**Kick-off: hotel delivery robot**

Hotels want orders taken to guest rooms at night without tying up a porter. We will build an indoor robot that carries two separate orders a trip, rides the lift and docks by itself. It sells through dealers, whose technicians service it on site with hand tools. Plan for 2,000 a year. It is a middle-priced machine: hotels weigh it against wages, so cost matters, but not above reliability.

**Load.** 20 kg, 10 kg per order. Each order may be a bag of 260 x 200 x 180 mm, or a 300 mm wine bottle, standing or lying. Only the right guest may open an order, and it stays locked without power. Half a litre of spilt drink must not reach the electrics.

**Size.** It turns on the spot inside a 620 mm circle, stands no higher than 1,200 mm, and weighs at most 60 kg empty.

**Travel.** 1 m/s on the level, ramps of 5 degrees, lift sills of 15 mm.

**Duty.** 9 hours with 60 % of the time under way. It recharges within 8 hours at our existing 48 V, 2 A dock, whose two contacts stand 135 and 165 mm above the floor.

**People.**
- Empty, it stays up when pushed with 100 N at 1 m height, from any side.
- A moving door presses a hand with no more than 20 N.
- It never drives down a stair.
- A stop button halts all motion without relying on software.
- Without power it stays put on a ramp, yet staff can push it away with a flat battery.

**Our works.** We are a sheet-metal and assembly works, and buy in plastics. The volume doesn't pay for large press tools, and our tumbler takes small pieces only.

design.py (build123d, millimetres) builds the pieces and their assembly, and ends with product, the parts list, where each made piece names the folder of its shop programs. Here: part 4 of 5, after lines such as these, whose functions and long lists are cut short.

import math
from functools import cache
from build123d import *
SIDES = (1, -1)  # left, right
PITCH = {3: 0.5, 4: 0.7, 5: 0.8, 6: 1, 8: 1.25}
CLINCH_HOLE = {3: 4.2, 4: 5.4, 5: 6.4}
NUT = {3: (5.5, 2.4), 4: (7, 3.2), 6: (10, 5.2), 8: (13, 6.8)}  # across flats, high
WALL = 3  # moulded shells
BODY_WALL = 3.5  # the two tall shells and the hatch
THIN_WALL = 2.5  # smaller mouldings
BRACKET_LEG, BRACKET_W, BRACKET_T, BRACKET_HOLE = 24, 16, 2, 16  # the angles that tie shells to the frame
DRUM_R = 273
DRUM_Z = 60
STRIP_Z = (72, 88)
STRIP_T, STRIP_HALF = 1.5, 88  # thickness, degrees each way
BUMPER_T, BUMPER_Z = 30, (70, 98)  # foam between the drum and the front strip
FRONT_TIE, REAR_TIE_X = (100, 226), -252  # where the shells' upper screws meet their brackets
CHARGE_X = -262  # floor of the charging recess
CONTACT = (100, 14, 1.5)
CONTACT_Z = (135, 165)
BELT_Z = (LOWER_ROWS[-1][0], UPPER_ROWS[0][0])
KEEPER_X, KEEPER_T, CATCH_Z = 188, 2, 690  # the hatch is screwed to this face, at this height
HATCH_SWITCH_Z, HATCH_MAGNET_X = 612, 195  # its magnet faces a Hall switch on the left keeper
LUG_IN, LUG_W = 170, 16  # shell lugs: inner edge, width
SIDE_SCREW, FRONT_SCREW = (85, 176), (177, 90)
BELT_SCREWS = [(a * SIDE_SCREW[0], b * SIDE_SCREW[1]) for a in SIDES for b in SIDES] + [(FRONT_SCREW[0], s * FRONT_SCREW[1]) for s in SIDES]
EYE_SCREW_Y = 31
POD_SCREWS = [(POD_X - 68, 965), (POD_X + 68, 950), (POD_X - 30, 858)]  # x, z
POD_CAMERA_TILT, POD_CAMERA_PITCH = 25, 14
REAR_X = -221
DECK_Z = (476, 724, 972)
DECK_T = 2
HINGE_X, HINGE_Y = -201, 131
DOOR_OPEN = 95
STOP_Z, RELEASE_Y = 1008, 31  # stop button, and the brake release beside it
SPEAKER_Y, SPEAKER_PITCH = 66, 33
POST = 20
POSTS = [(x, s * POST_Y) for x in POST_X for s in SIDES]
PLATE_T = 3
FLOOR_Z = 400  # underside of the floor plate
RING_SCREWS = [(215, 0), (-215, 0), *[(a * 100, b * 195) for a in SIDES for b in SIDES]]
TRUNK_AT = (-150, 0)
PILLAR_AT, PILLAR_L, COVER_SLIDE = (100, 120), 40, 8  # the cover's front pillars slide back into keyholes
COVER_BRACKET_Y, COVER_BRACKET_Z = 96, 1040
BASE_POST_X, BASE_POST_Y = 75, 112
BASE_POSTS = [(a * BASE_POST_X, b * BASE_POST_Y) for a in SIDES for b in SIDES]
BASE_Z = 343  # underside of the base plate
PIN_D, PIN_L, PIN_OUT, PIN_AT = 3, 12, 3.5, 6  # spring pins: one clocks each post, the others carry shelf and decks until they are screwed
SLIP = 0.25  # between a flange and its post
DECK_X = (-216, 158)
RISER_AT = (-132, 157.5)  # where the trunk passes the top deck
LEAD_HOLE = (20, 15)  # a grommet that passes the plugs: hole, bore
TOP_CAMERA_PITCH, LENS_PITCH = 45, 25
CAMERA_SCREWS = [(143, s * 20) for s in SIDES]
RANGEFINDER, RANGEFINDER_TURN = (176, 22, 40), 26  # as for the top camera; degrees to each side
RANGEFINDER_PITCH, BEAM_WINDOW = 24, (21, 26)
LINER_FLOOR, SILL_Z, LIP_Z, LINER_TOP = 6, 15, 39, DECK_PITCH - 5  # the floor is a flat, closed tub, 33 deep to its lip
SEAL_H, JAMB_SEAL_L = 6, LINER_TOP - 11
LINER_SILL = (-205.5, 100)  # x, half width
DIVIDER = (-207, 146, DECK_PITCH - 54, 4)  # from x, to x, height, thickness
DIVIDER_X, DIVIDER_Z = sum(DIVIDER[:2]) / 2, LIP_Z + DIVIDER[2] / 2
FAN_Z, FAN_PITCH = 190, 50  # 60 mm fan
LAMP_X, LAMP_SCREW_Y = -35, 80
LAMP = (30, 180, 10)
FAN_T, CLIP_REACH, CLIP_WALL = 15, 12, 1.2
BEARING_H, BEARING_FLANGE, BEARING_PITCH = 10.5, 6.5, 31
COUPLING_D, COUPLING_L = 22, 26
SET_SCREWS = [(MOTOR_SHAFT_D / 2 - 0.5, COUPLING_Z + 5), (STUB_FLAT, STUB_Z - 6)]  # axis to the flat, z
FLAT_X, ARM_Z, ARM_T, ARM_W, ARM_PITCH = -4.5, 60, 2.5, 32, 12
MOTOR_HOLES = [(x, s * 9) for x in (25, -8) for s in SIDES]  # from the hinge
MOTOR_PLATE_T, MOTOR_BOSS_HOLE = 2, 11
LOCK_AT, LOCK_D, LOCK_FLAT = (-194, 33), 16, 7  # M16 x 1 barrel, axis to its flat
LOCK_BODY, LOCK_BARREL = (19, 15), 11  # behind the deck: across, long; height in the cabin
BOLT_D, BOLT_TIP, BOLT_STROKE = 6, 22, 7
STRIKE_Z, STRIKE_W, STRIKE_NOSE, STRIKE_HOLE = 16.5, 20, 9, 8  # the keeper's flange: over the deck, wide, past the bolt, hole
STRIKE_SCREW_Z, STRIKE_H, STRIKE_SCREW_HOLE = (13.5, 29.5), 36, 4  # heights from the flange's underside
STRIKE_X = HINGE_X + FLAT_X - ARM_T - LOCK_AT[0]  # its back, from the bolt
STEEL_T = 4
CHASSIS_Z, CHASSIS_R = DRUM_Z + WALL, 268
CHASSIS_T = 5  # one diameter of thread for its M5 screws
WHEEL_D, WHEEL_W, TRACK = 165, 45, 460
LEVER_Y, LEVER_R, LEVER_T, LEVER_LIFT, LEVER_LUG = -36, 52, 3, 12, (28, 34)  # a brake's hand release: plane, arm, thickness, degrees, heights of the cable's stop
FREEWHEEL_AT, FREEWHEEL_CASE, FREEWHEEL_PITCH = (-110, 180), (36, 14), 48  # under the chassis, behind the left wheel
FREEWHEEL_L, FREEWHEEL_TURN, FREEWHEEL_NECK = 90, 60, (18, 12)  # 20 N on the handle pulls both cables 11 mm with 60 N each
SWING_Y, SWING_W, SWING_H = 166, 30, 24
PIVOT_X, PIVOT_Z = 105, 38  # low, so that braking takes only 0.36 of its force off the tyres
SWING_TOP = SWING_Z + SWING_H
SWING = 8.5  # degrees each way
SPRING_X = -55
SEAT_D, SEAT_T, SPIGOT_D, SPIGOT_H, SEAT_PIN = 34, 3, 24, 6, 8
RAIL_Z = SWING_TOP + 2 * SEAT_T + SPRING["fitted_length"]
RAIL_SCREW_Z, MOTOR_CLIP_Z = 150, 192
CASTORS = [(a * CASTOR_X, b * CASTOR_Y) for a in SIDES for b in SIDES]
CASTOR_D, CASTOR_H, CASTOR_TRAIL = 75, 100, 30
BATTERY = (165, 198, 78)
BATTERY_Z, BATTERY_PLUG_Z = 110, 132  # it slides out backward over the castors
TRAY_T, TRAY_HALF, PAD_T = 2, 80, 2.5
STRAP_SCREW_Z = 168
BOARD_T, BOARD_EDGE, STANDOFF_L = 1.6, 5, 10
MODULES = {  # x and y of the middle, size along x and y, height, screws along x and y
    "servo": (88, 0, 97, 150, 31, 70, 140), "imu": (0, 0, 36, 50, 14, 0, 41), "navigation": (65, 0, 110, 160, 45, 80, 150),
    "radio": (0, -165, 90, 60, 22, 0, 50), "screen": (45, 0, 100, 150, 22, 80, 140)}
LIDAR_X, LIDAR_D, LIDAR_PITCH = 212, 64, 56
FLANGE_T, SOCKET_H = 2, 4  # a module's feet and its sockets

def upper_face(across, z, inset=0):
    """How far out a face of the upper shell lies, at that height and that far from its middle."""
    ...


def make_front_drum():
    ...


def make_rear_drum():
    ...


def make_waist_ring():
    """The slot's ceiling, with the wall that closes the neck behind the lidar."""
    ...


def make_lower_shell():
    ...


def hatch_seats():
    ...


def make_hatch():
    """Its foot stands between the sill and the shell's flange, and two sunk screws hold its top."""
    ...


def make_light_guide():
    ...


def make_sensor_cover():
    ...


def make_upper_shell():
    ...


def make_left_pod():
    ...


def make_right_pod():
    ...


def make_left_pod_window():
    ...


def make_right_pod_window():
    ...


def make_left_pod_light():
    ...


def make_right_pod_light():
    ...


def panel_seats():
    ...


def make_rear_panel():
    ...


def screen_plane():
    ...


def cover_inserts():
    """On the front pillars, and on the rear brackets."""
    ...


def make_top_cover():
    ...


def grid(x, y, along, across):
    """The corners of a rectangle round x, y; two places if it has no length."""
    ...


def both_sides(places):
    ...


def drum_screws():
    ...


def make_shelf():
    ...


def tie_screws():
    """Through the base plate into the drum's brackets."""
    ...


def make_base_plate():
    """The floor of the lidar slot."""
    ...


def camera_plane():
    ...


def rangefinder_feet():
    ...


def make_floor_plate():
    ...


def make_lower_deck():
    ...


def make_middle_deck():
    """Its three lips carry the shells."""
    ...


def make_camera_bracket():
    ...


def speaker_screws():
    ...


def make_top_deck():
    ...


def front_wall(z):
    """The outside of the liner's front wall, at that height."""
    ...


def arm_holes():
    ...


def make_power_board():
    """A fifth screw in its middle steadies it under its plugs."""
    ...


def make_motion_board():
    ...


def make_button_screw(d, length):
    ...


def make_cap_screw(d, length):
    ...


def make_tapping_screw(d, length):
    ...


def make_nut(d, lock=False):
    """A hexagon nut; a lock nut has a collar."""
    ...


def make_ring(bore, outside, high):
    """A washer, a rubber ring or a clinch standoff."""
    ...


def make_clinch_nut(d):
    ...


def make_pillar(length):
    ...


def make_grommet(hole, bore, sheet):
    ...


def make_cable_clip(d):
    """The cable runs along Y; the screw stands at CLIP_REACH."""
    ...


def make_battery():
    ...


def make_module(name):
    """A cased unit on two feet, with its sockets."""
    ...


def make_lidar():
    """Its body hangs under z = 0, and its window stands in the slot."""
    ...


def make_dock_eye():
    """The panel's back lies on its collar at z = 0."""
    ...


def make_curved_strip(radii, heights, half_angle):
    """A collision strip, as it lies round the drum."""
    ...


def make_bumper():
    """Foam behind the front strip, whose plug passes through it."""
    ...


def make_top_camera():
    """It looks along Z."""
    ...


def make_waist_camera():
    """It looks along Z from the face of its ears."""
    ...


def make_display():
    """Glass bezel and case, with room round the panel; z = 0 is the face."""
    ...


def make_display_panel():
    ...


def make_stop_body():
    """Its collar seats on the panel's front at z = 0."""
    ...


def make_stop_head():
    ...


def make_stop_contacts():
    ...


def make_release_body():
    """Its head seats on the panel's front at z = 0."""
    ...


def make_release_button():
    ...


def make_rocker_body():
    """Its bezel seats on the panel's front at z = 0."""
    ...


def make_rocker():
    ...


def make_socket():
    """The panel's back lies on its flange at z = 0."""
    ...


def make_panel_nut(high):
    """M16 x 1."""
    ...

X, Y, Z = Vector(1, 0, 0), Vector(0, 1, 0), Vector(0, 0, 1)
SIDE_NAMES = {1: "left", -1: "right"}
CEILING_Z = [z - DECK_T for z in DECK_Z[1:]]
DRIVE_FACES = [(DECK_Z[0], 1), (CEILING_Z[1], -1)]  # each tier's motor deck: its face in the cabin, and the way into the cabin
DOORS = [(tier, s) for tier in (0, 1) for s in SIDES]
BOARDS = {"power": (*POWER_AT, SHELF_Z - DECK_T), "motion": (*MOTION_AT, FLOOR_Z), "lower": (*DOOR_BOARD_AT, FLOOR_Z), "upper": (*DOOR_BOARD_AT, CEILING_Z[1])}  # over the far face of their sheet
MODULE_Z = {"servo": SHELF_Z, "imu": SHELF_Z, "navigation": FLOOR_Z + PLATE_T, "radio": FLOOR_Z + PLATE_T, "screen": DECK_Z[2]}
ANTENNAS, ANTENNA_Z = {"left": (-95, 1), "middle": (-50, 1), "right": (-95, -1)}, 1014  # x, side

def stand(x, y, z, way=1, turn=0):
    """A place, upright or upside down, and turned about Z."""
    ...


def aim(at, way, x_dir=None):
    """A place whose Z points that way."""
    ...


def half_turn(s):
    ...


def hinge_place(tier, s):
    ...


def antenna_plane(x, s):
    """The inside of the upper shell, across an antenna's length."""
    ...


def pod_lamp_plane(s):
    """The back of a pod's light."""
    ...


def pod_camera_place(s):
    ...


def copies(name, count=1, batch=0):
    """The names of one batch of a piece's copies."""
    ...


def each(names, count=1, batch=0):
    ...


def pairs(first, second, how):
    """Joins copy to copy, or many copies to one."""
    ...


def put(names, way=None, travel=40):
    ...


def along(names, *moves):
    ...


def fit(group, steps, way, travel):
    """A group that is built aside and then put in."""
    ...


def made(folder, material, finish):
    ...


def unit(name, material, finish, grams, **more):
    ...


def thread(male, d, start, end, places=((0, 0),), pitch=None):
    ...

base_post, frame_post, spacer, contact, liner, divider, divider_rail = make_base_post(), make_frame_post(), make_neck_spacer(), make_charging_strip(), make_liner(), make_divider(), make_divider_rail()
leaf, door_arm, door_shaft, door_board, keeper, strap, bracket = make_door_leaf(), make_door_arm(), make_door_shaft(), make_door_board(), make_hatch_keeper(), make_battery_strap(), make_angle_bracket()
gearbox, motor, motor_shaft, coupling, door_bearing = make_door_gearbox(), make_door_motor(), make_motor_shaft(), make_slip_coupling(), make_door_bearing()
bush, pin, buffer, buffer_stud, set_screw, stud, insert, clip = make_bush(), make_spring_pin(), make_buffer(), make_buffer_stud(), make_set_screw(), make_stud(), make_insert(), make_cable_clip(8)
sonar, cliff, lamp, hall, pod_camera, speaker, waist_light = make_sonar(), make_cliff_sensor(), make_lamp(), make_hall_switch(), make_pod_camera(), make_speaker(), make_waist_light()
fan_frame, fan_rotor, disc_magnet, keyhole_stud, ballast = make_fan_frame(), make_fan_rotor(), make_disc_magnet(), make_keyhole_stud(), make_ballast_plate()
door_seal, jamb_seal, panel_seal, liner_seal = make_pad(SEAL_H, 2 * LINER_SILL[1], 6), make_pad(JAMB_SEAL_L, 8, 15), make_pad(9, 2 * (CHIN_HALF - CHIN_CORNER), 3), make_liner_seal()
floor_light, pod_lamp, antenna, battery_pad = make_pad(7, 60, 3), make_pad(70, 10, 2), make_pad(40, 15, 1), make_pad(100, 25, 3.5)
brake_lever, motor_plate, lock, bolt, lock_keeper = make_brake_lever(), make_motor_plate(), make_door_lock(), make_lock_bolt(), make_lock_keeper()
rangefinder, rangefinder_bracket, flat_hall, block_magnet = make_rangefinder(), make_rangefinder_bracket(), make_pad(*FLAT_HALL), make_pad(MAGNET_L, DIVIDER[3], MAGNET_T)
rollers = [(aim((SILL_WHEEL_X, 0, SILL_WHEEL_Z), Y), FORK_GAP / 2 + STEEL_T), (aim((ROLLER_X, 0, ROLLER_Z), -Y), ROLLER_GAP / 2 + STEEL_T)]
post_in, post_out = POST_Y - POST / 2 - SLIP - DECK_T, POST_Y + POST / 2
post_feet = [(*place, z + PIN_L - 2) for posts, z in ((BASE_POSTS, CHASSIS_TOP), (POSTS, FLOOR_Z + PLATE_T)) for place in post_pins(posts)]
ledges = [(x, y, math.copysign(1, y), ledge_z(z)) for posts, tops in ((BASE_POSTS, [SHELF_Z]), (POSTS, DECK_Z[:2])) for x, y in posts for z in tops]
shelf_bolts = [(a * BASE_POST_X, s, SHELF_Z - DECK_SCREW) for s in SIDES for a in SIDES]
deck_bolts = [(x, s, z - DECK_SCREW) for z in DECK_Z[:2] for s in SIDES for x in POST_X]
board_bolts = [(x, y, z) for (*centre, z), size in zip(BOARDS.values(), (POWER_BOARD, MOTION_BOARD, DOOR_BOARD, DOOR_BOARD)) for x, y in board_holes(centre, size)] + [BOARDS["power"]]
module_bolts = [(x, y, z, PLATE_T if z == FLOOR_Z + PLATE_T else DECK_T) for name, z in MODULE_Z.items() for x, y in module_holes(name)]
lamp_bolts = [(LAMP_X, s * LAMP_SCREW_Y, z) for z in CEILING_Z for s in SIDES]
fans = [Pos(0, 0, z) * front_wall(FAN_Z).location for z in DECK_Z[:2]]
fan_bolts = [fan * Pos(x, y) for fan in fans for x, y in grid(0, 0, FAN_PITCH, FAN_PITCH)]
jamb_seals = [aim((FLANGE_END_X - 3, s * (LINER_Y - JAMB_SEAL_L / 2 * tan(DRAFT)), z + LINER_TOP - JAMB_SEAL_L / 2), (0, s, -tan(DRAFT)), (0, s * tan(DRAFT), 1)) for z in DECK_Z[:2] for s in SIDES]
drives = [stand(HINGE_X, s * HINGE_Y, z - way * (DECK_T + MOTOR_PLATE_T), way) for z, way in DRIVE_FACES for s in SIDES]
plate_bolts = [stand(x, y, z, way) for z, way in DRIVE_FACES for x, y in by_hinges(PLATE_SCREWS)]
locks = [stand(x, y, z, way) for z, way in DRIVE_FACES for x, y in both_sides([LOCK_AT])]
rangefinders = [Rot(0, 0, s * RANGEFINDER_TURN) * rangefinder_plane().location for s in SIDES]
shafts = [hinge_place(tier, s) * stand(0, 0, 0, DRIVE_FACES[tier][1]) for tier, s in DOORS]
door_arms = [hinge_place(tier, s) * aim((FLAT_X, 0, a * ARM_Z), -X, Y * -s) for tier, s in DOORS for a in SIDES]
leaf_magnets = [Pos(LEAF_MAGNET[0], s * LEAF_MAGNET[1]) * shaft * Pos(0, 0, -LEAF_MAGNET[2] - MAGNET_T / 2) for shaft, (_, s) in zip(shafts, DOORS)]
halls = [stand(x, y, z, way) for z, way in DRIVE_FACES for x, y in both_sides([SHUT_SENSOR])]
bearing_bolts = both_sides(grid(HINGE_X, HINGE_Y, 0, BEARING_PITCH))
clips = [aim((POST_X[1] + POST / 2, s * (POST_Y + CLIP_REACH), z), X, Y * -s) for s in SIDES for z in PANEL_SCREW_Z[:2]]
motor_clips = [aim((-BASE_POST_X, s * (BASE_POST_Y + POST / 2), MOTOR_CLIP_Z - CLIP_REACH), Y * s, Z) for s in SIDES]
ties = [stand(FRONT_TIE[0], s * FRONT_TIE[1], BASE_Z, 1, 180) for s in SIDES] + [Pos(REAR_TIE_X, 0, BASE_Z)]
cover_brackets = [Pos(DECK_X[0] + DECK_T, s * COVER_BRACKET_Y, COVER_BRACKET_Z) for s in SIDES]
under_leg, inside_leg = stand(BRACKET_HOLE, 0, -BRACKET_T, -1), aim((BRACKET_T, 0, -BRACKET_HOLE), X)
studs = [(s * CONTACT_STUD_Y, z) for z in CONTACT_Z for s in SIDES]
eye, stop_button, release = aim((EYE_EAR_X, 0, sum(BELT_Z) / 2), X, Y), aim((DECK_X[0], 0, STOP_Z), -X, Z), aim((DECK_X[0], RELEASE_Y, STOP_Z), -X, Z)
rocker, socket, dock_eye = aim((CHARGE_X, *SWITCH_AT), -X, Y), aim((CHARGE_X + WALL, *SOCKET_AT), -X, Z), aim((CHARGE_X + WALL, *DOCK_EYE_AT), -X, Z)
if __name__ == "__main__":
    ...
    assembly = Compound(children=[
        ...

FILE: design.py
        Pos(0, 0, BATTERY_Z) * make_battery(),  # Battery-1
        *[aim((a * (BATTERY[0] / 2 + PAD_T), 0, STRAP_SCREW_Z), X * -a, Y) * battery_pad for a in SIDES],  # Battery pad
        *[half_turn(a) * strap for a in SIDES],  # Battery strap
        *[aim((a * (BASE_POST_X + POST / 2 + TRAY_T), s * BASE_POST_Y, STRAP_SCREW_Z), X * a) * make_cap_screw(5, 10) for a in SIDES for s in SIDES],  # Strap screw
        *[Pos(x, y) * base_post for x, y in BASE_POSTS],  # Base post
        *[stand(x, y, CHASSIS_Z, -1) * make_cap_screw(6, 16) for x, y in BASE_POSTS],  # Base post screw
        *[Pos(foot) * pin for foot in post_feet],  # Post pin
        *[aim((x, y - s * (POST / 2 + PIN_OUT), z), Y * -s, X * s) * pin for x, y, s, z in ledges],  # Ledge pin
        Location() * make_shelf(),  # Shelf-1
        *[aim((x, s * (BASE_POST_Y - POST / 2 - SLIP - DECK_T), z), Y * -s) * make_clinch_nut(5) for x, s, z in shelf_bolts],  # Shelf nut
        *[aim((x, s * (BASE_POST_Y + POST / 2), z), Y * s) * make_button_screw(5, 25) for x, s, z in shelf_bolts],  # Shelf screw
        *[aim((x, s * (BASE_POST_Y + POST / 2 + STEEL_T), RAIL_SCREW_Z), Y * s) * make_cap_screw(5, 16) for x, s, _ in shelf_bolts],  # Rail screw
        *[Pos(x, y, z) * make_ring(3, CLINCH_HOLE[3], STANDOFF_L) for x, y, z in board_bolts],  # Standoff
        Pos(BOARDS["power"]) * Pos(0, 0, STANDOFF_L) * make_power_board(),  # Power board-1
        Pos(BOARDS["motion"]) * Pos(0, 0, STANDOFF_L) * make_motion_board(),  # Motion board-1
        *[Pos(BOARDS[tier]) * Pos(0, 0, STANDOFF_L) * door_board for tier in ("lower", "upper")],  # Door board
        *[Pos(x, y, z + STANDOFF_L + BOARD_T) * make_button_screw(3, 6) for x, y, z in board_bolts],  # Board screw
        Pos(*MODULES["servo"][:2], MODULE_Z["servo"]) * make_module("servo"),  # Servo drive-1
        Pos(*MODULES["imu"][:2], MODULE_Z["imu"]) * make_module("imu"),  # Inertial unit-1
        Pos(*MODULES["navigation"][:2], MODULE_Z["navigation"]) * make_module("navigation"),  # Navigation computer-1
        Pos(*MODULES["radio"][:2], MODULE_Z["radio"]) * make_module("radio"),  # Lift radio-1
        Pos(*MODULES["screen"][:2], MODULE_Z["screen"]) * make_module("screen"),  # Screen computer-1
        *[stand(x, y, z - sheet, -1) * make_clinch_nut(4) for x, y, z, sheet in module_bolts],  # Module nut
        *[Pos(x, y, z + FLANGE_T) * make_button_screw(4, 8) for x, y, z, _ in module_bolts],  # Module screw
        Location() * make_base_plate(),  # Base plate-1
        Pos(LIDAR_X, 0, BASE_Z) * make_lidar(),  # Lidar-1
        *[Pos(x, y, BASE_Z + PLATE_T) * make_button_screw(3, 8) for x, y in grid(LIDAR_X, 0, LIDAR_PITCH, LIDAR_PITCH)],  # Lidar screw
        *[Pos(*TRUNK_AT, z + PLATE_T) * make_grommet(40, 32, PLATE_T) for z in (BASE_Z, FLOOR_Z)],  # Trunk grommet
        *[Pos(x, y, BASE_Z + PLATE_T) * spacer for x, y in BASE_POSTS],  # Neck spacer
        *[Pos(x, y, FLOOR_Z + PLATE_T) * make_cap_screw(6, 70) for x, y in BASE_POSTS],  # Neck screw
        Location() * make_floor_plate(),  # Floor plate-1
        *[Rot(0, 0, s * RANGEFINDER_TURN) * rangefinder_bracket for s in SIDES],  # Rangefinder bracket
        *[stand(x, y, FLOOR_Z, -1) * make_clinch_nut(4) for x, y in rangefinder_feet()],  # Rangefinder bracket nut
        *[Pos(x, y, FLOOR_Z + PLATE_T + DECK_T) * make_button_screw(4, 8) for x, y in rangefinder_feet()],  # Rangefinder bracket screw
        *[place * rangefinder for place in rangefinders],  # Cliff rangefinder
        *[place * stand(s * RANGEFINDER_PITCH / 2, 0, -DECK_T, -1) * make_button_screw(3, 6) for place in rangefinders for s in SIDES],  # Rangefinder screw
        Location() * make_waist_ring(),  # Waist ring-1
        *[Pos(x, y, FLOOR_Z + PLATE_T) * make_tapping_screw(3.5, 16) for x, y in RING_SCREWS],  # Ring screw
        *[Pos(x, y) * frame_post for x, y in POSTS],  # Frame post
        *[stand(x, y, z, way) * make_cap_screw(6, 16) for z, way in ((FLOOR_Z, -1), (DECK_Z[2], 1)) for x, y in POSTS],  # Frame post screw
        *[place * clip for place in clips],  # Cable clip
        *[place * make_cable_clip(6) for place in motor_clips],  # Motor lead clip
        *[place * Pos(CLIP_REACH, 0, 2.6) * make_button_screw(4, 10) for place in clips + motor_clips],  # Clip screw
        Location() * make_lower_deck(),  # Lower deck-1
        Location() * make_middle_deck(),  # Middle deck-1
        Location() * make_top_deck(),  # Top deck-1
        *[aim((x, s * post_in, z), Y * -s) * make_clinch_nut(5) for x, s, z in deck_bolts],  # Deck nut
        *[aim((x, s * post_out, z), Y * s) * make_button_screw(5, 25) for x, s, z in deck_bolts],  # Deck screw
        *[Pos(x, y, DECK_Z[2]) * make_grommet(*LEAD_HOLE, DECK_T) for x, y in both_sides([RISER_AT])],  # Riser grommet
        *[Pos(0, 0, z) * liner for z in DECK_Z[:2]],  # Liner
        *[Pos(0, 0, z) * liner_seal for z in CEILING_Z],  # Liner seal
        *[place * jamb_seal for place in jamb_seals],  # Jamb seal
        *[aim((LINER_SILL[0], 0, z + SILL_Z - SEAL_H / 2), -X, Z) * door_seal for z in DECK_Z[:2]],  # Door seal
        *[aim((0, DIVIDER[3] / 2, z + LIP_Z), -Y, X) * divider for z in DECK_Z[:2]],  # Divider
        *[aim((x, 0, z + DIVIDER_Z), X * a, Z) * block_magnet for z in DECK_Z[:2] for x, a in zip(DIVIDER, SIDES)],  # Divider magnet
        *[Pos(0, 0, z) * front_wall(DIVIDER_Z).location * flat_hall for z in DECK_Z[:2]],  # Divider sensor
        *[Pos(0, 0, z) * divider_rail for z in CEILING_Z],  # Divider rail
        *[place * stand(0, 0, FAN_T, -1) * fan_frame for place in fans],  # Fan frame
        *[place * stand(0, 0, FAN_T, -1) * fan_rotor for place in fans],  # Fan rotor
        *[place * stand(0, 0, -WALL, -1) * make_button_screw(4, 25) for place in fan_bolts],  # Fan screw
        *[place * Pos(0, 0, FAN_T) * make_nut(4, True) for place in fan_bolts],  # Fan nut
        *[Pos(LAMP_X, 0, z) * lamp for z in CEILING_Z],  # Cabin lamp
        *[Pos(x, y, z + DECK_T) * make_clinch_nut(4) for x, y, z in lamp_bolts],  # Lamp nut
        *[stand(x, y, z - LAMP[2], -1) * make_button_screw(4, 14) for x, y, z in lamp_bolts],  # Lamp screw
        *[place * gearbox for place in drives],  # Door gearbox
        *[place * motor for place in drives],  # Door motor
        *[place * motor_shaft for place in drives],  # Motor shaft
        *[stand(HINGE_X, s * HINGE_Y, z - way * (DECK_T + MOTOR_PLATE_T / 2), s) * motor_plate for z, way in DRIVE_FACES for s in SIDES],  # Motor plate
        *[place * Pos(x, y, MOTOR_PLATE_T) * make_button_screw(3, 6) for place in drives for x, y in MOTOR_HOLES],  # Motor screw
        *[place * stand(0, 0, -DECK_T - MOTOR_PLATE_T, -1) * make_clinch_nut(4) for place in plate_bolts],  # Plate nut
        *[place * make_button_screw(4, 8) for place in plate_bolts],  # Plate screw
        *[place * lock for place in locks],  # Door lock
        *[place * bolt for place in locks],  # Lock bolt
        *[place * make_panel_nut(3) for place in locks],  # Door lock nut
        *[place * Pos(0, 0, STRIKE_Z) * lock_keeper for place in locks],  # Lock keeper
        *[place * aim((STRIKE_X + ARM_T, 0, STRIKE_Z + z), X) * make_tapping_screw(3.5, 9.5) for place in locks for z in STRIKE_SCREW_Z],  # Keeper screw
        *[place * hall for place in halls],  # End sensor
        *[place * Pos(0, 0, FLANGE_T) * make_tapping_screw(2.9, 6.5) for place in halls],  # Sensor screw
        *[place * door_shaft for place in shafts],  # Door shaft
        *[place * coupling for place in shafts],  # Slip coupling
        *[place * aim((-flat - 6, 0, z), -X) * set_screw for flat, z in SET_SCREWS for place in shafts],  # Set screw
        *[place * disc_magnet for place in leaf_magnets],  # Leaf magnet
        *[place * door_arm for place in door_arms],  # Door arm
        *[place * Pos(x, y, ARM_T) * make_button_screw(4, 10) for place in door_arms for x, y in arm_holes()[:2]],  # Arm screw
        *[hinge_place(tier, s) * stand(0, 0, 0, s) * leaf for tier, s in DOORS],  # Door leaf
        *[place * stand(x, y, 0, -1) * make_tapping_screw(3.5, 9.5) for place in door_arms for x, y in arm_holes()[2:]],  # Leaf screw
        *[stand(HINGE_X, s * HINGE_Y, z, way) * door_bearing for z, way in ((CEILING_Z[0], -1), (DECK_Z[1], 1)) for s in SIDES],  # Door bearing
        *[Pos(x, y, DECK_Z[1] + BEARING_FLANGE) * make_button_screw(4, 20) for x, y in bearing_bolts],  # Bearing screw
        *[stand(x, y, CEILING_Z[0] - BEARING_FLANGE, -1) * make_nut(4, True) for x, y in bearing_bolts],  # Bearing nut
        Location() * make_lower_shell(),  # Lower shell-1
        Location() * make_hatch(),  # Hatch-1
        aim((HATCH_MAGNET_X, FRONT_SCREW[1], HATCH_SWITCH_Z), X) * disc_magnet,  # Hatch magnet-1
        aim((KEEPER_X, FRONT_SCREW[1], HATCH_SWITCH_Z), X, Y) * flat_hall,  # Hatch switch-1
        *[Pos(0, y) * keeper for _, y, _ in hatch_seats()],  # Hatch keeper
        *[aim((x - KEEPER_T, y, z), -X) * make_clinch_nut(4) for x, y, z in hatch_seats()],  # Hatch nut
        *[aim((x + THIN_WALL, y, z), X) * make_button_screw(4, 10) for x, y, z in hatch_seats()],  # Hatch screw
        Location() * make_light_guide(),  # Light guide-1
        *[stand(0, 0, BELT_Z[0] + 7, s) * waist_light for s in SIDES],  # Waist light
        Location() * make_sensor_cover(),  # Sensor cover-1
        eye * make_waist_camera(),  # Waist camera-1
        *[eye * stand(s * EYE_SCREW_Y, 0, -FLANGE_T, -1) * make_tapping_screw(2.9, 13) for s in SIDES],  # Waist camera screw
        Location() * make_upper_shell(),  # Upper shell-1
        *[stand(x, y, BELT_Z[0] - (KEEPER_T if x > LUG_IN else WALL) - DECK_T, -1) * make_clinch_nut(4) for x, y in BELT_SCREWS],  # Belt nut
        *[Pos(x, y, BELT_Z[1] + WALL) * make_button_screw(4, 40) for x, y in BELT_SCREWS],  # Belt screw
        Location() * make_left_pod(),  # Left pod-1
        Location() * make_right_pod(),  # Right pod-1
        Location() * make_left_pod_window(),  # Left pod window-1
        Location() * make_right_pod_window(),  # Right pod window-1
        Location() * make_left_pod_light(),  # Left pod light-1
        Location() * make_right_pod_light(),  # Right pod light-1
        *[pod_lamp_plane(s).location * pod_lamp for s in SIDES],  # Pod lamp
        *[pod_camera_place(s) * pod_camera for s in SIDES],  # Pod camera
        *[pod_camera_place(s) * stand(0, a * POD_CAMERA_PITCH / 2, -14, -1) * make_tapping_screw(2.9, 22) for s in SIDES for a in SIDES],  # Pod camera screw
        *[aim((x, s * upper_face(abs(x) + 2.5, z - 1, BODY_WALL), z), Y * -s) * make_tapping_screw(3.5, 16) for s in SIDES for x, z in POD_SCREWS],  # Pod screw
        Location() * make_camera_bracket(),  # Camera bracket-1
        *[stand(x, y, CEILING_Z[1], -1) * make_clinch_nut(4) for x, y in CAMERA_SCREWS],  # Camera bracket nut
        *[Pos(x, y, DECK_Z[2] + DECK_T) * make_button_screw(4, 8) for x, y in CAMERA_SCREWS],  # Camera bracket screw
        camera_plane().location * make_top_camera(),  # Top camera-1
        *[camera_plane().location * stand(s * TOP_CAMERA_PITCH / 2, 0, -DECK_T, -1) * make_button_screw(3, 6) for s in SIDES],  # Top camera screw
        Location() * make_rear_panel(),  # Rear panel-1
        *[aim((x - THIN_WALL, y, z), -X) * make_button_screw(4, 10) for x, y, z in panel_seats()],  # Panel screw
        *[aim((REAR_X + WALL, 0, z - DECK_T / 2), X, Z) * panel_seal for z in DECK_Z],  # Panel seal
        stop_button * make_stop_body(),  # Stop button-1
        stop_button * make_stop_head(),  # Stop button head-1
        stop_button * Pos(0, 0, -DECK_T - 6) * make_ring(22, 29, 6),  # Stop button nut-1
        stop_button * make_stop_contacts(),  # Stop button contacts-1
        release * make_release_body(),  # Brake release-1
        release * make_release_button(),  # Brake release button-1
        release * Pos(0, 0, -DECK_T - 3) * make_panel_nut(3),  # Brake release nut-1
        *[aim((DECK_X[0] + DECK_T, s * SPEAKER_Y, STOP_Z), -X, Y) * speaker for s in SIDES],  # Speaker
        *[aim((DECK_X[0], y, z), -X) * make_button_screw(3, 6) for y, z in speaker_screws()],  # Speaker screw
        *[aim((DECK_X[0] + DECK_T + 0.8, y, z), X) * make_nut(3) for y, z in speaker_screws()],  # Speaker nut
        Location() * make_top_cover(),  # Top cover-1
        screen_plane().location * make_display(),  # Display-1
        screen_plane().location * make_display_panel(),  # Display panel-1
        *[antenna_plane(x, s).location * antenna for x, s in ANTENNAS.values()],  # Antenna

        *[stand(*at, -1) * insert for at in cover_inserts()],  # Cover insert
        *[stand(*at, -1) * make_pillar(PILLAR_L) for at in cover_inserts()[:2]],  # Front pillar
        *[stand(x, y, DECK_Z[2], -1) * keyhole_stud for x, y in both_sides([PILLAR_AT])],  # Keyhole stud
        *[place * bracket for place in cover_brackets + ties],  # Angle bracket
        *[place * make_clinch_nut(4) for place in [angle * inside_leg for angle in cover_brackets + ties[2:]] + [angle * under_leg for angle in ties]],  # Bracket nut
        *[place * make_button_screw(4, 8) for place in [angle * under_leg for angle in cover_brackets] + [Pos(x, y, BASE_Z + PLATE_T) for x, y in tie_screws()]],  # Bracket screw
        *[aim((REAR_X, s * COVER_BRACKET_Y, COVER_BRACKET_Z - BRACKET_HOLE), -X) * make_button_screw(4, 12) for s in SIDES],  # Cover screw
        Location() * make_front_drum(),  # Front drum-1
        Location() * make_rear_drum(),  # Rear drum-1
        *[stand(x, y, DRUM_Z, -1) * make_button_screw(4, 8) for x, y in drum_screws()],  # Drum screw
        *[aim((FRONT_TIE[0], s * FRONT_TIE[1], BASE_Z - BRACKET_HOLE), -X) * insert for s in SIDES],  # Drum insert
        *[place * make_button_screw(4, 8) for place in [ties[0] * inside_leg, ties[1] * inside_leg, ties[2] * aim((-THIN_WALL, 0, -BRACKET_HOLE), -X)]],  # Tie screw
        Location() * make_bumper(),  # Bumper-1
        Location() * make_curved_strip((DRUM_R + BUMPER_T, DRUM_R + BUMPER_T + STRIP_T), STRIP_Z, STRIP_HALF),  # Bumper strip-1
        half_turn(-1) * make_curved_strip((DRUM_R, DRUM_R + STRIP_T), STRIP_Z, STRIP_HALF),  # Collision strip-1
        *[aim((CHARGE_X, 0, z), -X, Y) * contact for z in CONTACT_Z],  # Charging strip
        *[aim((CHARGE_X - CONTACT[2], y, z), X) * stud for y, z in studs],  # Strip stud
        *[aim((CHARGE_X + WALL + k * NUT[3][1], y, z), X) * make_nut(3) for k in (0, 1) for y, z in studs],  # Strip nut
        rocker * make_rocker_body(),  # Power switch-1
        rocker * make_rocker(),  # Power switch rocker-1
        socket * make_socket(),  # Charging socket-1
        socket * Pos(0, 0, WALL) * make_panel_nut(2),  # Charging socket nut-1
        dock_eye * make_dock_eye(),  # Dock eye-1
        dock_eye * Pos(0, 0, WALL) * make_panel_nut(3),  # Dock eye nut-1
    ])

    # ------------------------------------------------------------ Pieces

    STEEL, SHEET, BAR = "mild steel S235", "aluminium 5052-H32", "aluminium 6061-T6"
    pieces = {name: made(name.lower().replace(" ", "_"), material, finish) for names, material, finish in [
        ("Castor bridge, Spring rail, Ballast plate, Battery tray, Battery strap, Floor plate", STEEL, "black paint"), ("Pivot fork, Sill fork, Roller fork, Hatch keeper, Angle bracket, Motor plate", STEEL, "zinc steel"),
        ("Chassis", "structural steel S355", "black paint"), ("Base plate", SHEET, "black paint"), ("Roller", "acetal (POM)", "black plastic"),
        ("Shelf, Lower deck, Middle deck, Top deck, Camera bracket, Rangefinder bracket", SHEET, "aluminium"), ("Swing arm, Cross member, Axle block, Spring seat, Spring guide, Neck spacer, Base post, Frame post", BAR, "aluminium"),
        ("Axle cap", "aluminium 6063-T6", "aluminium"), ("Spring", "spring steel", "blackened steel"), ("Door shaft", "free-cutting steel 11SMnPb30", "zinc steel"), ("Door arm, Lock keeper", "structural steel S355", "zinc steel"),
        ("Front drum, Rear drum, Waist ring, Lower shell, Upper shell, Hatch, Rear panel, Door leaf, Left pod, Right pod", "ABS", "white paint"), ("Liner, Divider, Divider rail", "ASA", "light grey plastic"),
        ("Top cover", "PC-ABS", "#1c1d22 plastic"), ("Sensor cover, Left pod window, Right pod window", "PC", "#10141f plastic"), ("Light guide, Left pod light, Right pod light", "PC", "#1fc8ff plastic"),
        ("Charging strip", "brass C260", "nickel"), ("Power board, Motion board, Door board", "FR4", "green plastic")] for name in names.split(", ")}
    pieces |= {name: {"bought": standard} for names, standard in [  # metric screws without a lock nut go in with medium thread locker; those that touch plastic, which it would crack, have a dry nylon patch instead
        ("Guide screw, Base post screw, Frame post screw", "ISO4762 M6x16"), ("Cross screw", "ISO4762 M6x45"), ("Axle screw", "ISO4762 M6x35"), ("Block screw", "ISO7380 M6x35"), ("Neck screw", "ISO4762 M6x70"),
        ("Tray screw", "ISO4762 M5x8"), ("Ballast screw", "ISO4762 M5x40"), ("Bridge screw, Fork screw, Strap screw", "ISO4762 M5x10"), ("Rail screw", "ISO4762 M5x16"), ("Castor screw", "ISO7380 M8x16"), ("Shelf screw, Deck screw", "ISO7380 M5x25"),
        ("Module screw, Drum screw, Tie screw, Bracket screw, Camera bracket screw, Rangefinder bracket screw, Freewheel screw, Plate screw", "ISO7380 M4x8"), ("Clip screw, Arm screw, Panel screw", "ISO7380 M4x10"),
        ("Cover screw", "ISO7380 M4x12"), ("Lamp screw", "ISO7380 M4x14"), ("Bearing screw", "ISO7380 M4x20"), ("Fan screw", "ISO7380 M4x25"), ("Belt screw", "ISO7380 M4x40"),
        ("Sonar screw, Cliff screw, Board screw, Motor screw, Top camera screw, Rangefinder screw, Speaker screw", "ISO7380 M3x6"), ("Lidar screw", "ISO7380 M3x8"), ("Set screw", "ISO4026 M4x6"),
        ("Sensor screw", "TAPPING 2.9x6.5"), ("Waist camera screw", "TAPPING 2.9x13"), ("Pod camera screw", "TAPPING 2.9x22"),
        ("Leaf screw, Keeper screw", "TAPPING 3.5x9.5"), ("Pod screw, Ring screw", "TAPPING 3.5x16"),
        ("Castor nut, Pivot nut", "ISO7040 M8"), ("Fan nut, Bearing nut", "ISO10511 M4"), ("Strip nut, Speaker nut", "ISO4032 M3"), ("Pivot washer", "ISO7089 M8"),
        ("Shelf nut, Deck nut", "CLINCH M5"), ("Module nut, Lamp nut, Belt nut, Bracket nut, Camera bracket nut, Rangefinder bracket nut, Plate nut, Hatch nut", "CLINCH M4"), ("Standoff", "STANDOFF M3x10"),
        ("Strip stud", "STUD M3x10"), ("Cover insert, Drum insert", "INSERT M4x8"), ("Hatch magnet, Leaf magnet", "MAGNET 10x3")] for name in names.split(", ")}
    CASTOR = "double ball race swivel castor, 75 mm polyurethane wheel, 75 kg"
    HUB = "servo hub motor 6.5 inch, 48 V 200 W, 5 N m, with encoder and spring-applied brake 8 N m, 6 W, with hand release"
    WORM, FAN = "self-locking worm gear motor 4632 with encoder, 24 V 4 W, 10 rpm, 1 N m", "fan 6015 with brushless motor, 24 V 1.5 W"
    BUFFER, HALL = "rubber foot with stud 20 x 15, M6 x 18, 17 kg", "Hall switch 5 V, 5 mT, either pole, flange mount"  # a shut leaf gives it 35 mT
    STICK_ON_HALL = "Hall switch 5 V, 5 mT, either pole, self-adhesive"  # a divider gives it 16 mT at least, the hatch 75
    LOCK = "solenoid bolt M16 x 1, 24 V 5 W, stroke 7, locked by its spring, with hand release, sealed"
    FREEWHEEL = "over-centre control lever with two Bowden cables and a position switch"
    STOP, DISPLAY = "emergency stop switch for a 22 mm hole, 2 NC, 6 A", "touch display 9.2 inch with cover glass, 12 V 5 W"
    ROCKER, SOCKET = "snap-in rocker switch, 20 mm round, 10 A", "GX16 panel socket, 2 pins, 7 A"
    RELEASE, DOCK_EYE = "momentary push button for a 16 mm hole, 60 V 2 A", "infrared dock receiver and range sensor, M16 x 1, 5 V, CAN"
    shoulder_screw = lambda length, grams: unit(f"shoulder screw 10 x {length}, M8, ISO 7379, 12.9", "alloy steel 12.9", "blackened steel", grams, threads=thread(True, 8, -2.8, -13))
    spring_pin = unit("slotted spring pin ISO 8752 3 x 12, heavy duty, 6.32 kN", "spring steel", "blackened steel", 0.4, flexible=True)
    foam = lambda size, grams: unit(f"self-adhesive foam sealing strip {size}", "foam", "black foam", grams)
    p_clip = lambda d: unit(f"nylon P-clip {d} mm, 10 wide, M4, black", "pa6", "black plastic", d / 10, flexible=True)
    grommet = lambda hole, bore, sheet, grams: unit(f"rubber grommet for a {hole} mm hole, {hole} x {bore}, {sheet} mm panel", "rubber", "black rubber", grams, flexible=True)
    pieces |= {
        "Castor plate": unit(CASTOR, "zinc steel", "zinc steel", 153), "Castor fork": unit(CASTOR, "zinc steel", "zinc steel", 194), "Castor wheel": unit(CASTOR, "rubber", "dark grey plastic", 87),
        "Hub stator": unit(HUB, "steel", "steel", 790), "Hub winding": unit(HUB, "copper", "copper", 220), "Hub rotor": unit(HUB, "aluminium", "black paint", 520),
        "Hub magnets": unit(HUB, "neodymium", "nickel", 190), "Hub bearings": unit(HUB, "steel", "steel", 60), "Tyre": unit(HUB, "rubber", "black rubber", 440),
        "Pivot bush": unit("flanged plain bush 10 x 12 x 10, flange 18, plastic", "filled pa6 with solid lubricant", "dark grey plastic", 0.7),
        "Hub brake": unit(HUB, "steel", "zinc steel", 540), "Brake disc": unit(HUB, "steel", "blackened steel", 60), "Brake lever": unit(HUB, "steel", "zinc steel", 33),
        "Freewheel control": unit(FREEWHEEL, "zinc alloy", "zinc alloy", 105), "Freewheel handle": unit(FREEWHEEL, "aluminium", "red paint", 33),
        "Sill wheel": unit("polyurethane wheel 75 x 25, bore 10, plain bearing, 75 kg", "pa6", "dark grey plastic", 87), "Sill wheel screw": shoulder_screw(40, 39),
        "Pivot screw": shoulder_screw(40, 39), "Droop screw": shoulder_screw(40, 39), "Roller screw": shoulder_screw(60, 51), "Post pin": spring_pin, "Ledge pin": spring_pin,
        "Droop ring": unit("rubber buffer ring 22 x 9.5 x 10", "rubber", "black rubber", 3.6),
        "Buffer": unit(BUFFER, "rubber", "black rubber", 4.3), "Buffer stud": unit(BUFFER, "zinc steel", "zinc steel", 6.4, threads=thread(True, 6, 0, 18)),
        "Door gearbox": unit(WORM, "zinc alloy", "zinc alloy", 95, threads=thread(False, 3, 0, -5, MOTOR_HOLES)), "Door motor": unit(WORM, "nickel steel", "nickel", 60), "Motor shaft": unit(WORM, "steel", "steel", 8.6),
        "Door bearing": unit("two-bolt flanged plain bearing 8 mm, 44 x 18, plastic", "filled pa6 with solid lubricant", "black plastic", 6),
        "Slip coupling": unit("friction slip coupling 22 x 26, bores 6 and 8, set to 2 N m", "steel", "blackened steel", 55,  # a hand turns an unlocked leaf against 15 N at its edge
                              threads=[{"male": False, "d": 4, "pitch": PITCH[4], "from": [-COUPLING_D / 2, 0, z], "to": [-flat - 0.5, 0, z]} for flat, z in SET_SCREWS]),
        "End sensor": unit(HALL, "pa6", "black plastic", 3), "Divider sensor": unit(STICK_ON_HALL, "pa6", "black plastic", 3), "Hatch switch": unit(STICK_ON_HALL, "pa6", "black plastic", 3),
        "Divider magnet": unit("block magnet 20 x 4 x 3, N42, magnetised through the 3", "neodymium", "nickel", 1.8), "Hatch screw": {"bought": "ISO7380 M4x10", "finish": "white paint"},
        "Door lock": unit(LOCK, "nickel steel", "nickel", 38, threads=thread(True, LOCK_D, -1, LOCK_BARREL, pitch=1)), "Lock bolt": unit(LOCK, "stainless steel", "steel", 12),
        "Door lock nut": unit(LOCK, "brass, nickel plated", "nickel", 2, threads=thread(False, LOCK_D, 0, 3, pitch=1)),
        "Fan frame": unit(FAN, "pbt, glass-filled", "black plastic", 24), "Fan rotor": unit(FAN, "pbt, glass-filled", "dark grey plastic", 17),
        "Battery": unit("lithium battery pack 48 V 12 Ah with protection board and thermistor", "ABS", "#2b4f9e plastic", 4500),
        "Battery pad": unit("self-adhesive foam tape 25 x 3.5", "foam", "black foam", 1.2),
        "Door seal": foam("6 x 6", 0.9), "Jamb seal": foam("8 x 15", 3.4), "Panel seal": foam("9 x 3", 1), "Liner seal": foam("6 x 4", 2.6),
        "Servo drive": unit("dual servo drive 48 V, 2 x 15 A, 30 A peak, enable input, pulsed brake output, CAN", "aluminium", "black paint", 430), "Inertial unit": unit("inertial unit, 6 axes, 5 V, CAN", "aluminium", "aluminium", 40),
        "Navigation computer": unit("fanless navigation computer 12 V 20 W", "aluminium", "aluminium", 750), "Lift radio": unit("lift radio module 433 MHz, 5 V 1 W", "ABS", "dark grey plastic", 90),
        "Screen computer": unit("screen computer with amplifier, Wi-Fi and 4G, 12 V 8 W", "aluminium", "aluminium", 300), "Antenna": unit("self-adhesive patch antenna 40 x 15", "PET", "black plastic", 1),
        "Lidar": unit("lidar 25 m, 12 V 3 W", "PC", "#101014 plastic", 260, threads=thread(False, 3, 0, -8, grid(0, 0, LIDAR_PITCH, LIDAR_PITCH))),
        "Ultrasonic sensor": unit("ultrasonic sensor 40 kHz, 5 V", "ABS", "black plastic", 12), "Collision strip": unit("self-adhesive contact strip sensor 16 x 1.5, with 8k2 end resistor", "TPE", "#1d2f8a plastic", 28),
        "Bumper strip": unit("self-adhesive contact strip sensor 16 x 1.5, 930 long, with 8k2 end resistor", "TPE", "#1d2f8a plastic", 31), "Bumper": unit("self-adhesive soft closed-cell foam strip 30 x 28", "foam", "black foam", 92),
        "Cliff sensor": unit("infrared cliff sensor 5 V, range 30 to 150 mm, open collector, on while it sees the floor", "ABS", "black plastic", 5),
        "Cliff rangefinder": unit("time-of-flight distance sensor 5 V 0.35 W, 0.2 to 2 m, 250 Hz, open collector, on inside its taught window", "ABS", "black plastic", 8,
                                  threads=thread(False, 3, 0, 6, grid(0, 0, RANGEFINDER_PITCH, 0))),
        "Dock eye": unit(DOCK_EYE, "PC", "#10141f plastic", 14, threads=thread(True, 16, 0, 7, pitch=1)), "Dock eye nut": unit(DOCK_EYE, "pa6", "black plastic", 0.4, threads=thread(False, 16, 0, 3, pitch=1)),
        "Top camera": unit("stereo camera 80 x 15 x 21, USB, 5 V 2 W", "aluminium", "black paint", 35, threads=thread(False, 3, 0, 6, grid(0, 0, TOP_CAMERA_PITCH, 0))),
        "Waist camera": unit("stereo camera 40 x 20, USB, 5 V 1.5 W", "ABS", "#1a3c8c plastic", 30), "Pod camera": unit("camera module 22 x 22, USB, 5 V 1 W", "ABS", "black plastic", 14),
        "Floor light": unit("self-adhesive blue LED strip 7 x 3, 12 V 2 W", "PVC", "#1fa8ff plastic", 5), "Waist light": unit("side-bending blue LED strip 3 x 10, 24 V 3 W", "PVC", "#1fc8ff plastic", 20),
        "Pod lamp": unit("blue LED bar 70 x 10, 24 V 0.5 W", "FR4", "white plastic", 3), "Cabin lamp": unit("white and ultraviolet LED lamp with guard, 24 V 4 W", "aluminium", "aluminium", 80),
        "Display": unit(DISPLAY, "glass", "#0c0d10 plastic", 330), "Display panel": unit(DISPLAY, "glass", "#8fb4e6 plastic", 150),
        "Speaker": unit("loudspeaker 40 mm square, 8 ohm 3 W", "zinc steel", "zinc steel", 44),
        "Stop button": unit(STOP, "pa6", "black plastic", 14, threads=thread(True, 22, -13, -0.5, pitch=1.5)), "Stop button head": unit(STOP, "pa6", "red plastic", 9),
        "Stop button nut": unit(STOP, "pa6", "grey plastic", 4, threads=thread(False, 22, 0, 6, pitch=1.5)), "Stop button contacts": unit(STOP, "pa6", "grey plastic", 28),
        "Brake release": unit(RELEASE, "brass, nickel plated", "nickel", 14, threads=thread(True, 16, -15, -0.5, pitch=1)), "Brake release button": unit(RELEASE, "stainless steel", "steel", 3),
        "Brake release nut": unit(RELEASE, "brass, nickel plated", "nickel", 2, threads=thread(False, 16, 0, 3, pitch=1)),
        "Power switch": unit(ROCKER, "pa6", "black plastic", 4.1), "Power switch rocker": unit(ROCKER, "pc", "black plastic", 1.6),
        "Charging socket": unit(SOCKET, "zinc alloy, nickel plated", "nickel", 12, threads=thread(True, 16, 0, 11.5, pitch=1)),
        "Charging socket nut": unit(SOCKET, "brass, nickel plated", "nickel", 1.4, threads=thread(False, 16, 0, 2, pitch=1)),
        "Front pillar": unit(f"brass pillar M4 x {PILLAR_L}, male-female", "brass", "brass", 14, threads=thread(True, 4, 0, -8) + thread(False, 4, PILLAR_L, PILLAR_L - 8)),
        "Keyhole stud": unit("shoulder screw 5 x 2.5, M4, low head 9", "stainless steel", "steel", 2.2, threads=thread(True, 4, 0, -6)), "Cable clip": p_clip(8), "Motor lead clip": p_clip(6),
        "Trunk grommet": grommet(40, 32, PLATE_T, 7), "Riser grommet": grommet(*LEAD_HOLE, DECK_T, 1.8), "Lead grommet": grommet(*LEAD_HOLE, CHASSIS_T, 2.3)}

    # ------------------------------------------------------------ Bodies and joints

    bodies, joints, stops, couples, drives, springs, wheels = {"frame": []}, [], [], [], [], [], []

    def hinge(name, on, members, at, axis, **more):
        bodies[name] = members
        joints.append({"name": name, "type": "hinge", "on": on, "moves": name, "at": list(at), "axis": list(axis), **more})

    swinging = each("Swing arm, Axle block, Axle cap, Spring seat, Hub stator, Hub winding, Hub brake", 2) + each("Pivot bush, Axle screw, Block screw, Cross screw", 4) + each("Cross member, Droop screw, Droop ring")
    hinge("swing frame", "frame", swinging, (PIVOT_X, SWING_Y, PIVOT_Z), Y, range=[-SWING, SWING], holds_by="load")  # the floor carries it
    stops += [{"joint": "swing frame", "at": -SWING, "between": each("Droop ring, Chassis")}, {"joint": "swing frame", "at": SWING, "between": each("Spring seat, Buffer")}]
    hinge("freewheel", "frame", ["Freewheel handle-1"], (*FREEWHEEL_AT, CHASSIS_Z), -Z, range=[0, FREEWHEEL_TURN], holds_by=each("Freewheel handle, Freewheel control"))
    for k, (s, side) in enumerate(SIDE_NAMES.items()):
        wheel, lever = f"{side} wheel", f"{side} brake lever"
        hinge(lever, "swing frame", copies("Brake lever", 1, k), (0, s * (TRACK / 2 + LEVER_Y), WHEEL_D / 2), Y * s, range=[0, LEVER_LIFT])
        couples.append({"follows": lever, "drive": "freewheel", "ratio": LEVER_LIFT / FREEWHEEL_TURN, "cable": True})
        hinge(wheel, "swing frame", each("Hub rotor, Hub magnets, Hub bearings, Brake disc, Tyre", 1, k), (0, s * TRACK / 2, WHEEL_D / 2), Y)
        springs.append({"copy": f"Spring-{k + 1}", "from": ["swing frame", [SPRING_X, s * SWING_Y, SWING_TOP + SEAT_T]], "to": ["frame", [SPRING_X, s * SWING_Y, RAIL_Z - SEAT_T]]})
        drives.append({"joint": wheel, "by": each("Hub stator, Hub rotor", 1, k), "rated": 5, "peak": 15, "speed": 696, "brake": True})
        wheels.append([wheel, f"Tyre-{k + 1}"])
    for end, member, (place, _) in zip(("front", "rear"), each("Sill wheel, Roller"), rollers):
        hinge(f"{end} roller", "frame", [member], place.position, Y)
    for k, (x, y) in enumerate(CASTORS):
        castor = f"{'front' if x > 0 else 'rear'} {'left' if y > 0 else 'right'} castor"
        hinge(castor, "frame", copies("Castor fork", 1, k), (x, y, CASTOR_H), Z)
        hinge(f"{castor} wheel", castor, copies("Castor wheel", 1, k), (x - CASTOR_TRAIL, y, CASTOR_D / 2), Y)
        wheels.append([f"{castor} wheel", f"Castor wheel-{k + 1}"])
    doors = [f"{('lower', 'upper')[tier]} {SIDE_NAMES[s]} door" for tier, s in DOORS]
    bolts = [door.replace("door", "bolt") for door in doors]
    for k, (tier, s) in enumerate(DOORS):
        members = each("Door leaf, Door shaft, Motor shaft, Slip coupling, Set screw, Leaf magnet, Lock keeper", 1, k) + copies("Set screw", 1, k + 4)
        members += each("Door arm, Keeper screw", 2, k) + each("Arm screw, Leaf screw", 4, k)
        hinge(bolts[k], "frame", copies("Lock bolt", 1, k), locks[k].position, Z * -DRIVE_FACES[tier][1], type="slide", range=[0, BOLT_STROKE])
        drives.append({"joint": bolts[k], "by": each("Door lock, Lock bolt", 1, k), "rated": 2, "peak": 4, "speed": 200})
        hinge(doors[k], "frame", members, hinge_place(tier, s).position, Z * -s, range=[0, DOOR_OPEN], after={bolts[k]: BOLT_STROKE})
        drives.append({"joint": doors[k], "by": each("Door gearbox, Motor shaft", 1, k), "rated": 1, "peak": 1.4, "speed": 48})
    for k, tier in enumerate(("lower", "upper")):
        hinge(f"{tier} fan", "frame", copies("Fan rotor", 1, k), fans[k].position, front_wall(FAN_Z).z_dir)
        drives.append({"joint": f"{tier} fan", "by": each("Fan frame, Fan rotor", 1, k), "rated": 0.002, "peak": 0.004, "speed": 25200})

    decks = each("Lower deck, Middle deck, Top deck")
    joins = [
        *pairs(copies("Pivot bush", 4), copies("Swing arm", 2), "press"), ["Droop ring-1", "Droop screw-1", "press"], *pairs(copies("Hub stator", 2), copies("Axle cap", 2), "clamp"),
        *pairs(copies("Shelf nut", 4) + copies("Module nut", 6), ["Shelf-1"], "press"), *pairs(copies("Module nut", 6, 1), ["Floor plate-1"], "press"), *pairs(copies("Module nut", 4, 3), ["Top deck-1"], "press"),
        *pairs(copies("Standoff", 16), each("Shelf, Floor plate, Floor plate, Top deck"), "press"), ["Standoff-17", "Shelf-1", "press"], *pairs(copies("Belt nut", 6), ["Middle deck-1"], "press"),
        *pairs(copies("Deck nut", 8), decks[:2], "press"), *pairs(copies("Camera bracket nut", 2), decks[2:], "press"), *pairs(copies("Lamp nut", 4), decks[1:], "press"),
        *pairs(copies("Post pin", 8), each("Base post, Frame post", 4), "press"), *pairs(copies("Ledge pin", 4), copies("Base post", 4), "press"), *pairs(copies("Ledge pin", 12)[4:], copies("Frame post", 4), "press"),
        *pairs(copies("Bracket nut", 6), [f"Angle bracket-{k}" for k in (1, 2, 5, 3, 4, 5)], "press"), *pairs(copies("Drum insert", 2), ["Front drum-1"], "press"),
        *pairs(copies("Cover insert", 4), ["Top cover-1"], "press"), *pairs(copies("Strip stud", 4), copies("Charging strip", 2), "press"), ["Power switch-1", "Rear drum-1", "snap"],
        *pairs(copies("Floor light", 2), ["Chassis-1"], "glue"), *pairs(copies("Battery pad", 2), copies("Battery strap", 2), "glue"), ["Bumper-1", "Front drum-1", "glue"], ["Bumper strip-1", "Bumper-1", "glue"], ["Collision strip-1", "Rear drum-1", "glue"],
        *pairs(copies("Door seal", 2), copies("Liner", 2), "glue"), *pairs(copies("Divider sensor", 2), copies("Liner", 2), "glue"), *pairs(copies("Divider", 2), copies("Liner", 2), "rests"),
        *pairs(copies("Liner seal", 2), decks[1:], "glue"), *pairs(copies("Jamb seal", 4), copies("Liner", 2), "glue"), *pairs(copies("Panel seal", 3), ["Rear panel-1"], "glue"),
        *pairs(copies("Divider magnet", 4), copies("Divider", 2), "glue"), *pairs(copies("Divider rail", 2), decks[1:], "glue"), *pairs(copies("Leaf magnet", 4), copies("Door leaf", 4), "glue"),
        ["Hatch magnet-1", "Hatch-1", "glue"], ["Hatch switch-1", "Hatch keeper-1", "glue"], *pairs(copies("Hatch nut", 2), copies("Hatch keeper", 2), "press"),
        *pairs(copies("Plate nut", 8), copies("Motor plate", 4), "press"), *pairs(copies("Rangefinder bracket nut", 4), ["Floor plate-1"], "press"),
        *pairs(copies("Waist light", 2), ["Light guide-1"], "glue"), ["Display-1", "Top cover-1", "glue"], *pairs(copies("Antenna", 3), ["Upper shell-1"], "glue"),
        *pairs(each("Left pod window, Left pod light, Right pod window, Right pod light"), each("Left pod, Right pod"), "glue"), *pairs(copies("Pod lamp", 2), each("Left pod light, Right pod light"), "glue")]

    # ------------------------------------------------------------ Order of assembly

    def arm_steps(k, s):
        return [put(copies("Swing arm", 1, k), Y * s), *[put(copies("Pivot bush", 1, 2 * k + j), Y * a, 12) for j, a in enumerate(SIDES)], put(copies("Cross screw", 2, k), Y * s, 50),
                put(each("Axle block, Spring seat", 1, k), Z), put(copies("Block screw", 2, k), -Z),
                put(each("Hub stator, Hub winding, Hub brake, Brake lever, Brake disc, Hub rotor, Hub magnets, Hub bearings, Tyre", 1, k), Y * s, 60),
                put(copies("Axle cap", 1, k), Z), put(copies("Axle screw", 2, k), Z)]

    def pivot_steps(screw, k, way):
        return [put([screw], way, 80), put(copies("Pivot washer", 1, k), -way, 16), put(copies("Pivot nut", 1, k), -way, 14)]

    def post_steps(name, k, first, count):
        """A post with the pin in its foot and its ledge pins."""
        ledge_pins = copies("Ledge pin", 12)[first + k * count:][:count]
        return fit(f"{name.lower()} {k + 1}", [put(copies(name, 1, k)), put(copies("Post pin", 1, first + k), -Z, 15), put(ledge_pins, Y * -SIDES[k % 2], 15)], Z, 130)

    def bracket_steps(k, nuts, way):
        return fit(f"bracket {k}", [put([f"Angle bracket-{k}"]), *[put([f"Bracket nut-{n}"], X if n <= 3 else -Z, 5) for n in nuts]], way, 40)

    def castor_steps(k):
        return [*fit(f"castor pair {k + 1}", [
            put(copies("Castor bridge", 1, k)), *[put(each("Castor plate, Castor fork, Castor wheel", 1, 2 * k + j), -Z, 50) for j in (0, 1)],
            put(copies("Castor screw", 8, k), Z), put(copies("Castor nut", 8, k), -Z, 10)], Z, 130), put(copies("Bridge screw", 4, k), Z)]

    def rail_steps(k):
        return fit(f"spring rail {k + 1}", [put(copies("Spring rail", 1, k)), put(copies("Spring guide", 1, k), -Z), put(copies("Guide screw", 1, k), Z), put(each("Buffer, Buffer stud", 1, k), -Z)], Z, 220)

    def sideways(name, count, batch, way):
        """The left half of a batch from the left or from inside, and the right half likewise."""
        return [put(copies(name, count, 2 * batch + j), Y * (s * way), 30) for j, s in enumerate(SIDES)]

    def door_drive_steps(tier):
        way, steps = Z * DRIVE_FACES[tier][1], []
        for k in (2 * tier, 2 * tier + 1):
            steps += fit(f"door drive {k + 1}", [put(copies("Motor plate", 1, k)), put(copies("Plate nut", 2, k), -way), put(each("Door gearbox, Door motor, Motor shaft", 1, k), -way), put(copies("Motor screw", 4, k), way)], -way, 40)
            steps += [put(copies("Plate screw", 2, k), way), put(each("Door lock, Lock bolt", 1, k), -way), put(copies("Door lock nut", 1, k), way)]
        return [*steps, put(copies("End sensor", 2, tier), way), put(copies("Sensor screw", 2, tier), way)]

    def rangefinder_steps(k):
        look = Plane(rangefinders[k]).z_dir
        return fit(f"rangefinder {k + 1}", [put(copies("Rangefinder bracket", 1, k)), put(copies("Cliff rangefinder", 1, k), look), put(copies("Rangefinder screw", 2, k), -look, 15)], Z, 60)

    def lamp_steps(tier):
        return [put(copies("Lamp nut", 2, tier), Z), put(copies("Cabin lamp", 1, tier), -Z), put(copies("Lamp screw", 2, tier), -Z), put(each("Divider rail, Liner seal", 1, tier), -Z)]

    def cabin_steps(tier):
        front = front_wall(FAN_Z).z_dir
        steps = [*fit(f"cabin {tier + 1}", [
            put(copies("Liner", 1, tier)), put(each("Fan frame, Fan rotor", 1, tier), front), put(copies("Fan screw", 4, tier), -front), put(copies("Fan nut", 4, tier), front),
            put(copies("Door seal", 1, tier), -X), *sideways("Jamb seal", 1, tier, 1), put(copies("Divider sensor", 1, tier), front)], Z, 520),
            *fit(f"divider {tier + 1}", [put(copies("Divider", 1, tier)), put(copies("Divider magnet", 2, tier), Y)], Z, 520)]
        for k in (2 * tier, 2 * tier + 1):
            steps += fit(f"leaf {k + 1}", [
                put(copies("Door shaft", 1, k)), put(copies("Slip coupling", 1, k), Z * -DRIVE_FACES[tier][1]), put(copies("Set screw", 1, k + 4), -X), put(copies("Door arm", 2, k), -X), put(copies("Arm screw", 4, k), -X),
                put(copies("Door leaf", 1, k), -X), put(each("Leaf magnet, Lock keeper", 1, k), X), put(copies("Leaf screw", 4, k) + copies("Keeper screw", 2, k), X)], Z, 520)
        return steps

    def pod_steps(k, s):
        pod, inward = f"{SIDE_NAMES[s].title()} pod", Y * -s
        return [*fit(f"pod {k + 1}", [put([f"{pod}-1"]), put([f"{pod} window-1", f"{pod} light-1"], inward, 60), put(copies("Pod lamp", 1, k), inward, 60), put(copies("Pod camera", 1, k), inward, 60),
                                     put(copies("Pod camera screw", 2, k), inward, 60)], -inward, 40), put(copies("Pod screw", 3, k), inward)]

    order = [
        put(["Chassis-1"]), put(copies("Pivot fork", 2) + each("Sill fork, Roller fork"), -Z), put(copies("Fork screw", 8), -Z, 50), put(each("Sill wheel, Roller"), -Z, 80),
        *pivot_steps("Sill wheel screw-1", 2, Y), *pivot_steps("Roller screw-1", 3, -Y), put(each("Ultrasonic sensor, Floor light", 2), -Z), put(each("Freewheel control, Freewheel handle"), -Z),
        put(copies("Sonar screw", 4) + copies("Freewheel screw", 2), -Z), put(copies("Cliff sensor", 4) + copies("Lead grommet", 2), Z), put(copies("Cliff screw", 8), Z), *castor_steps(0), *castor_steps(1),
        *[step for k in range(4) for step in post_steps("Base post", k, 0, 1)], put(copies("Base post screw", 4), -Z), *rail_steps(0), *rail_steps(1), *sideways("Rail screw", 2, 0, 1),
        put(copies("Spring", 2), -Z, 130), *fit("swing frame", [put(["Cross member-1"]), *arm_steps(0, 1), *arm_steps(1, -1)], -Z, 170),
        *pivot_steps("Pivot screw-1", 0, Y), *pivot_steps("Pivot screw-2", 1, -Y),  # the frame hangs slack for these; the droop screw then draws the springs in
        *fit("droop stop", [put(["Droop screw-1"]), put(["Droop ring-1"], -Z, 60)], Z, 60), *[put([plate], Z, 290) for plate in copies("Ballast plate", 3)], put(copies("Ballast screw", 4), Z, 60), put(["Battery tray-1"], Z, 290), put(copies("Tray screw", 4), Z),
        *fit("shelf", [put(["Shelf-1"]), *sideways("Shelf nut", 2, 0, -1), put(copies("Module nut", 6) + copies("Standoff", 4) + ["Standoff-17"], -Z), put(each("Power board, Servo drive, Inertial unit"), Z),
                       put(copies("Board screw", 4) + ["Board screw-17"] + copies("Module screw", 6), Z)], Z, 150), *sideways("Shelf screw", 2, 0, 1), *sideways("Motor lead clip", 1, 0, 1), *sideways("Clip screw", 1, 2, 1),
        put(["Battery-1"], -X, 360),
        *[step for k, a in enumerate(SIDES) for step in [*fit(f"strap {k + 1}", [put(copies("Battery strap", 1, k)), put(copies("Battery pad", 1, k), X * -a)], X * a, 60), put(copies("Strap screw", 2, k), X * a)]],
        *fit("base lid", [put(["Base plate-1"]), put(["Lidar-1"], -Z, 50), *bracket_steps(3, [4], -Z), *bracket_steps(4, [5], -Z), *bracket_steps(5, [3, 6], -Z),
                          put(copies("Lidar screw", 4) + copies("Bracket screw", 5)[2:] + ["Trunk grommet-1"], Z)], Z, 50), put(copies("Neck spacer", 4), Z),
        *fit("floor", [put(["Floor plate-1"]), put(copies("Standoff", 12)[4:] + copies("Module nut", 6, 1) + copies("Rangefinder bracket nut", 4), -Z),
                       *rangefinder_steps(0), *rangefinder_steps(1), put(copies("Rangefinder bracket screw", 4), Z), *[step for k in range(4) for step in post_steps("Frame post", k, 4, 2)],
                       put(["Trunk grommet-2"], Z), put(copies("Frame post screw", 4), -Z), put(["Waist ring-1"], -Z),
                       put(copies("Ring screw", 6) + each("Motion board, Door board, Navigation computer, Lift radio"), Z, 60), put(copies("Board screw", 12)[4:] + copies("Module screw", 12)[6:], Z)], Z, 70),
        put(copies("Neck screw", 4), Z, 80),
        *fit("lower deck", [put(["Lower deck-1"]), *sideways("Deck nut", 2, 0, -1), *door_drive_steps(0)], -X, 400), *sideways("Deck screw", 2, 0, 1),
        *cabin_steps(0), put(copies("Set screw", 2), -X),
        *fit("middle deck", [put(["Middle deck-1"]), *sideways("Deck nut", 2, 1, -1), put(copies("Belt nut", 6), -Z), *lamp_steps(0),
                             put(copies("Door bearing", 2), -Z), put(copies("Door bearing", 2, 1), Z), put(copies("Bearing screw", 4), Z), put(copies("Bearing nut", 4), -Z)], Z, 280), *sideways("Deck screw", 2, 1, 1),
        *cabin_steps(1),
        *fit("top deck", [put(["Top deck-1"]), put(copies("Module nut", 4, 3) + copies("Standoff", 4, 3) + copies("Camera bracket nut", 2), -Z), put(copies("Riser grommet", 2), Z), *lamp_steps(1), *door_drive_steps(1),
                          put(each("Stop button, Stop button head"), -X), put(each("Brake release, Brake release button"), -X), put(each("Stop button nut, Brake release nut"), X, 60),
                          put(["Stop button contacts-1"], X, 60), put(copies("Speaker", 2), X, 60), put(copies("Speaker screw", 8), -X), put(copies("Speaker nut", 8), X, 10),
                          put(["Door board-2", "Screen computer-1"], Z), put(copies("Board screw", 4, 3) + copies("Module screw", 4, 3), Z)], Z, 60),
        put(copies("Frame post screw", 4, 1), Z), put(copies("Set screw", 2, 1), -X),
        *[along(copies(name, 2, k), X * 20, Y * (60 * s)) for name in ("Cable clip", "Clip screw") for k, s in enumerate(SIDES)],
        put(["Lower shell-1"], Z, 620), *fit("left keeper", [put(["Hatch keeper-1"]), put(["Hatch nut-1"], -X), put(["Hatch switch-1"], X)], Z, 400),
        *fit("right keeper", [put(["Hatch keeper-2"]), put(["Hatch nut-2"], -X)], Z, 400),
        *fit("waist", [put(["Light guide-1"]), put(copies("Waist light", 2), Z), put(["Sensor cover-1"], X), put(["Waist camera-1"], -X), put(copies("Waist camera screw", 2), -X)], Z, 320),
        *fit("upper body", [put(["Upper shell-1"]), *pod_steps(0, 1), *pod_steps(1, -1), put(copies("Antenna", 2), -Y), put(["Antenna-3"], Y)], Z, 300), put(copies("Belt screw", 6), Z, 50),  # with a driver 300 long
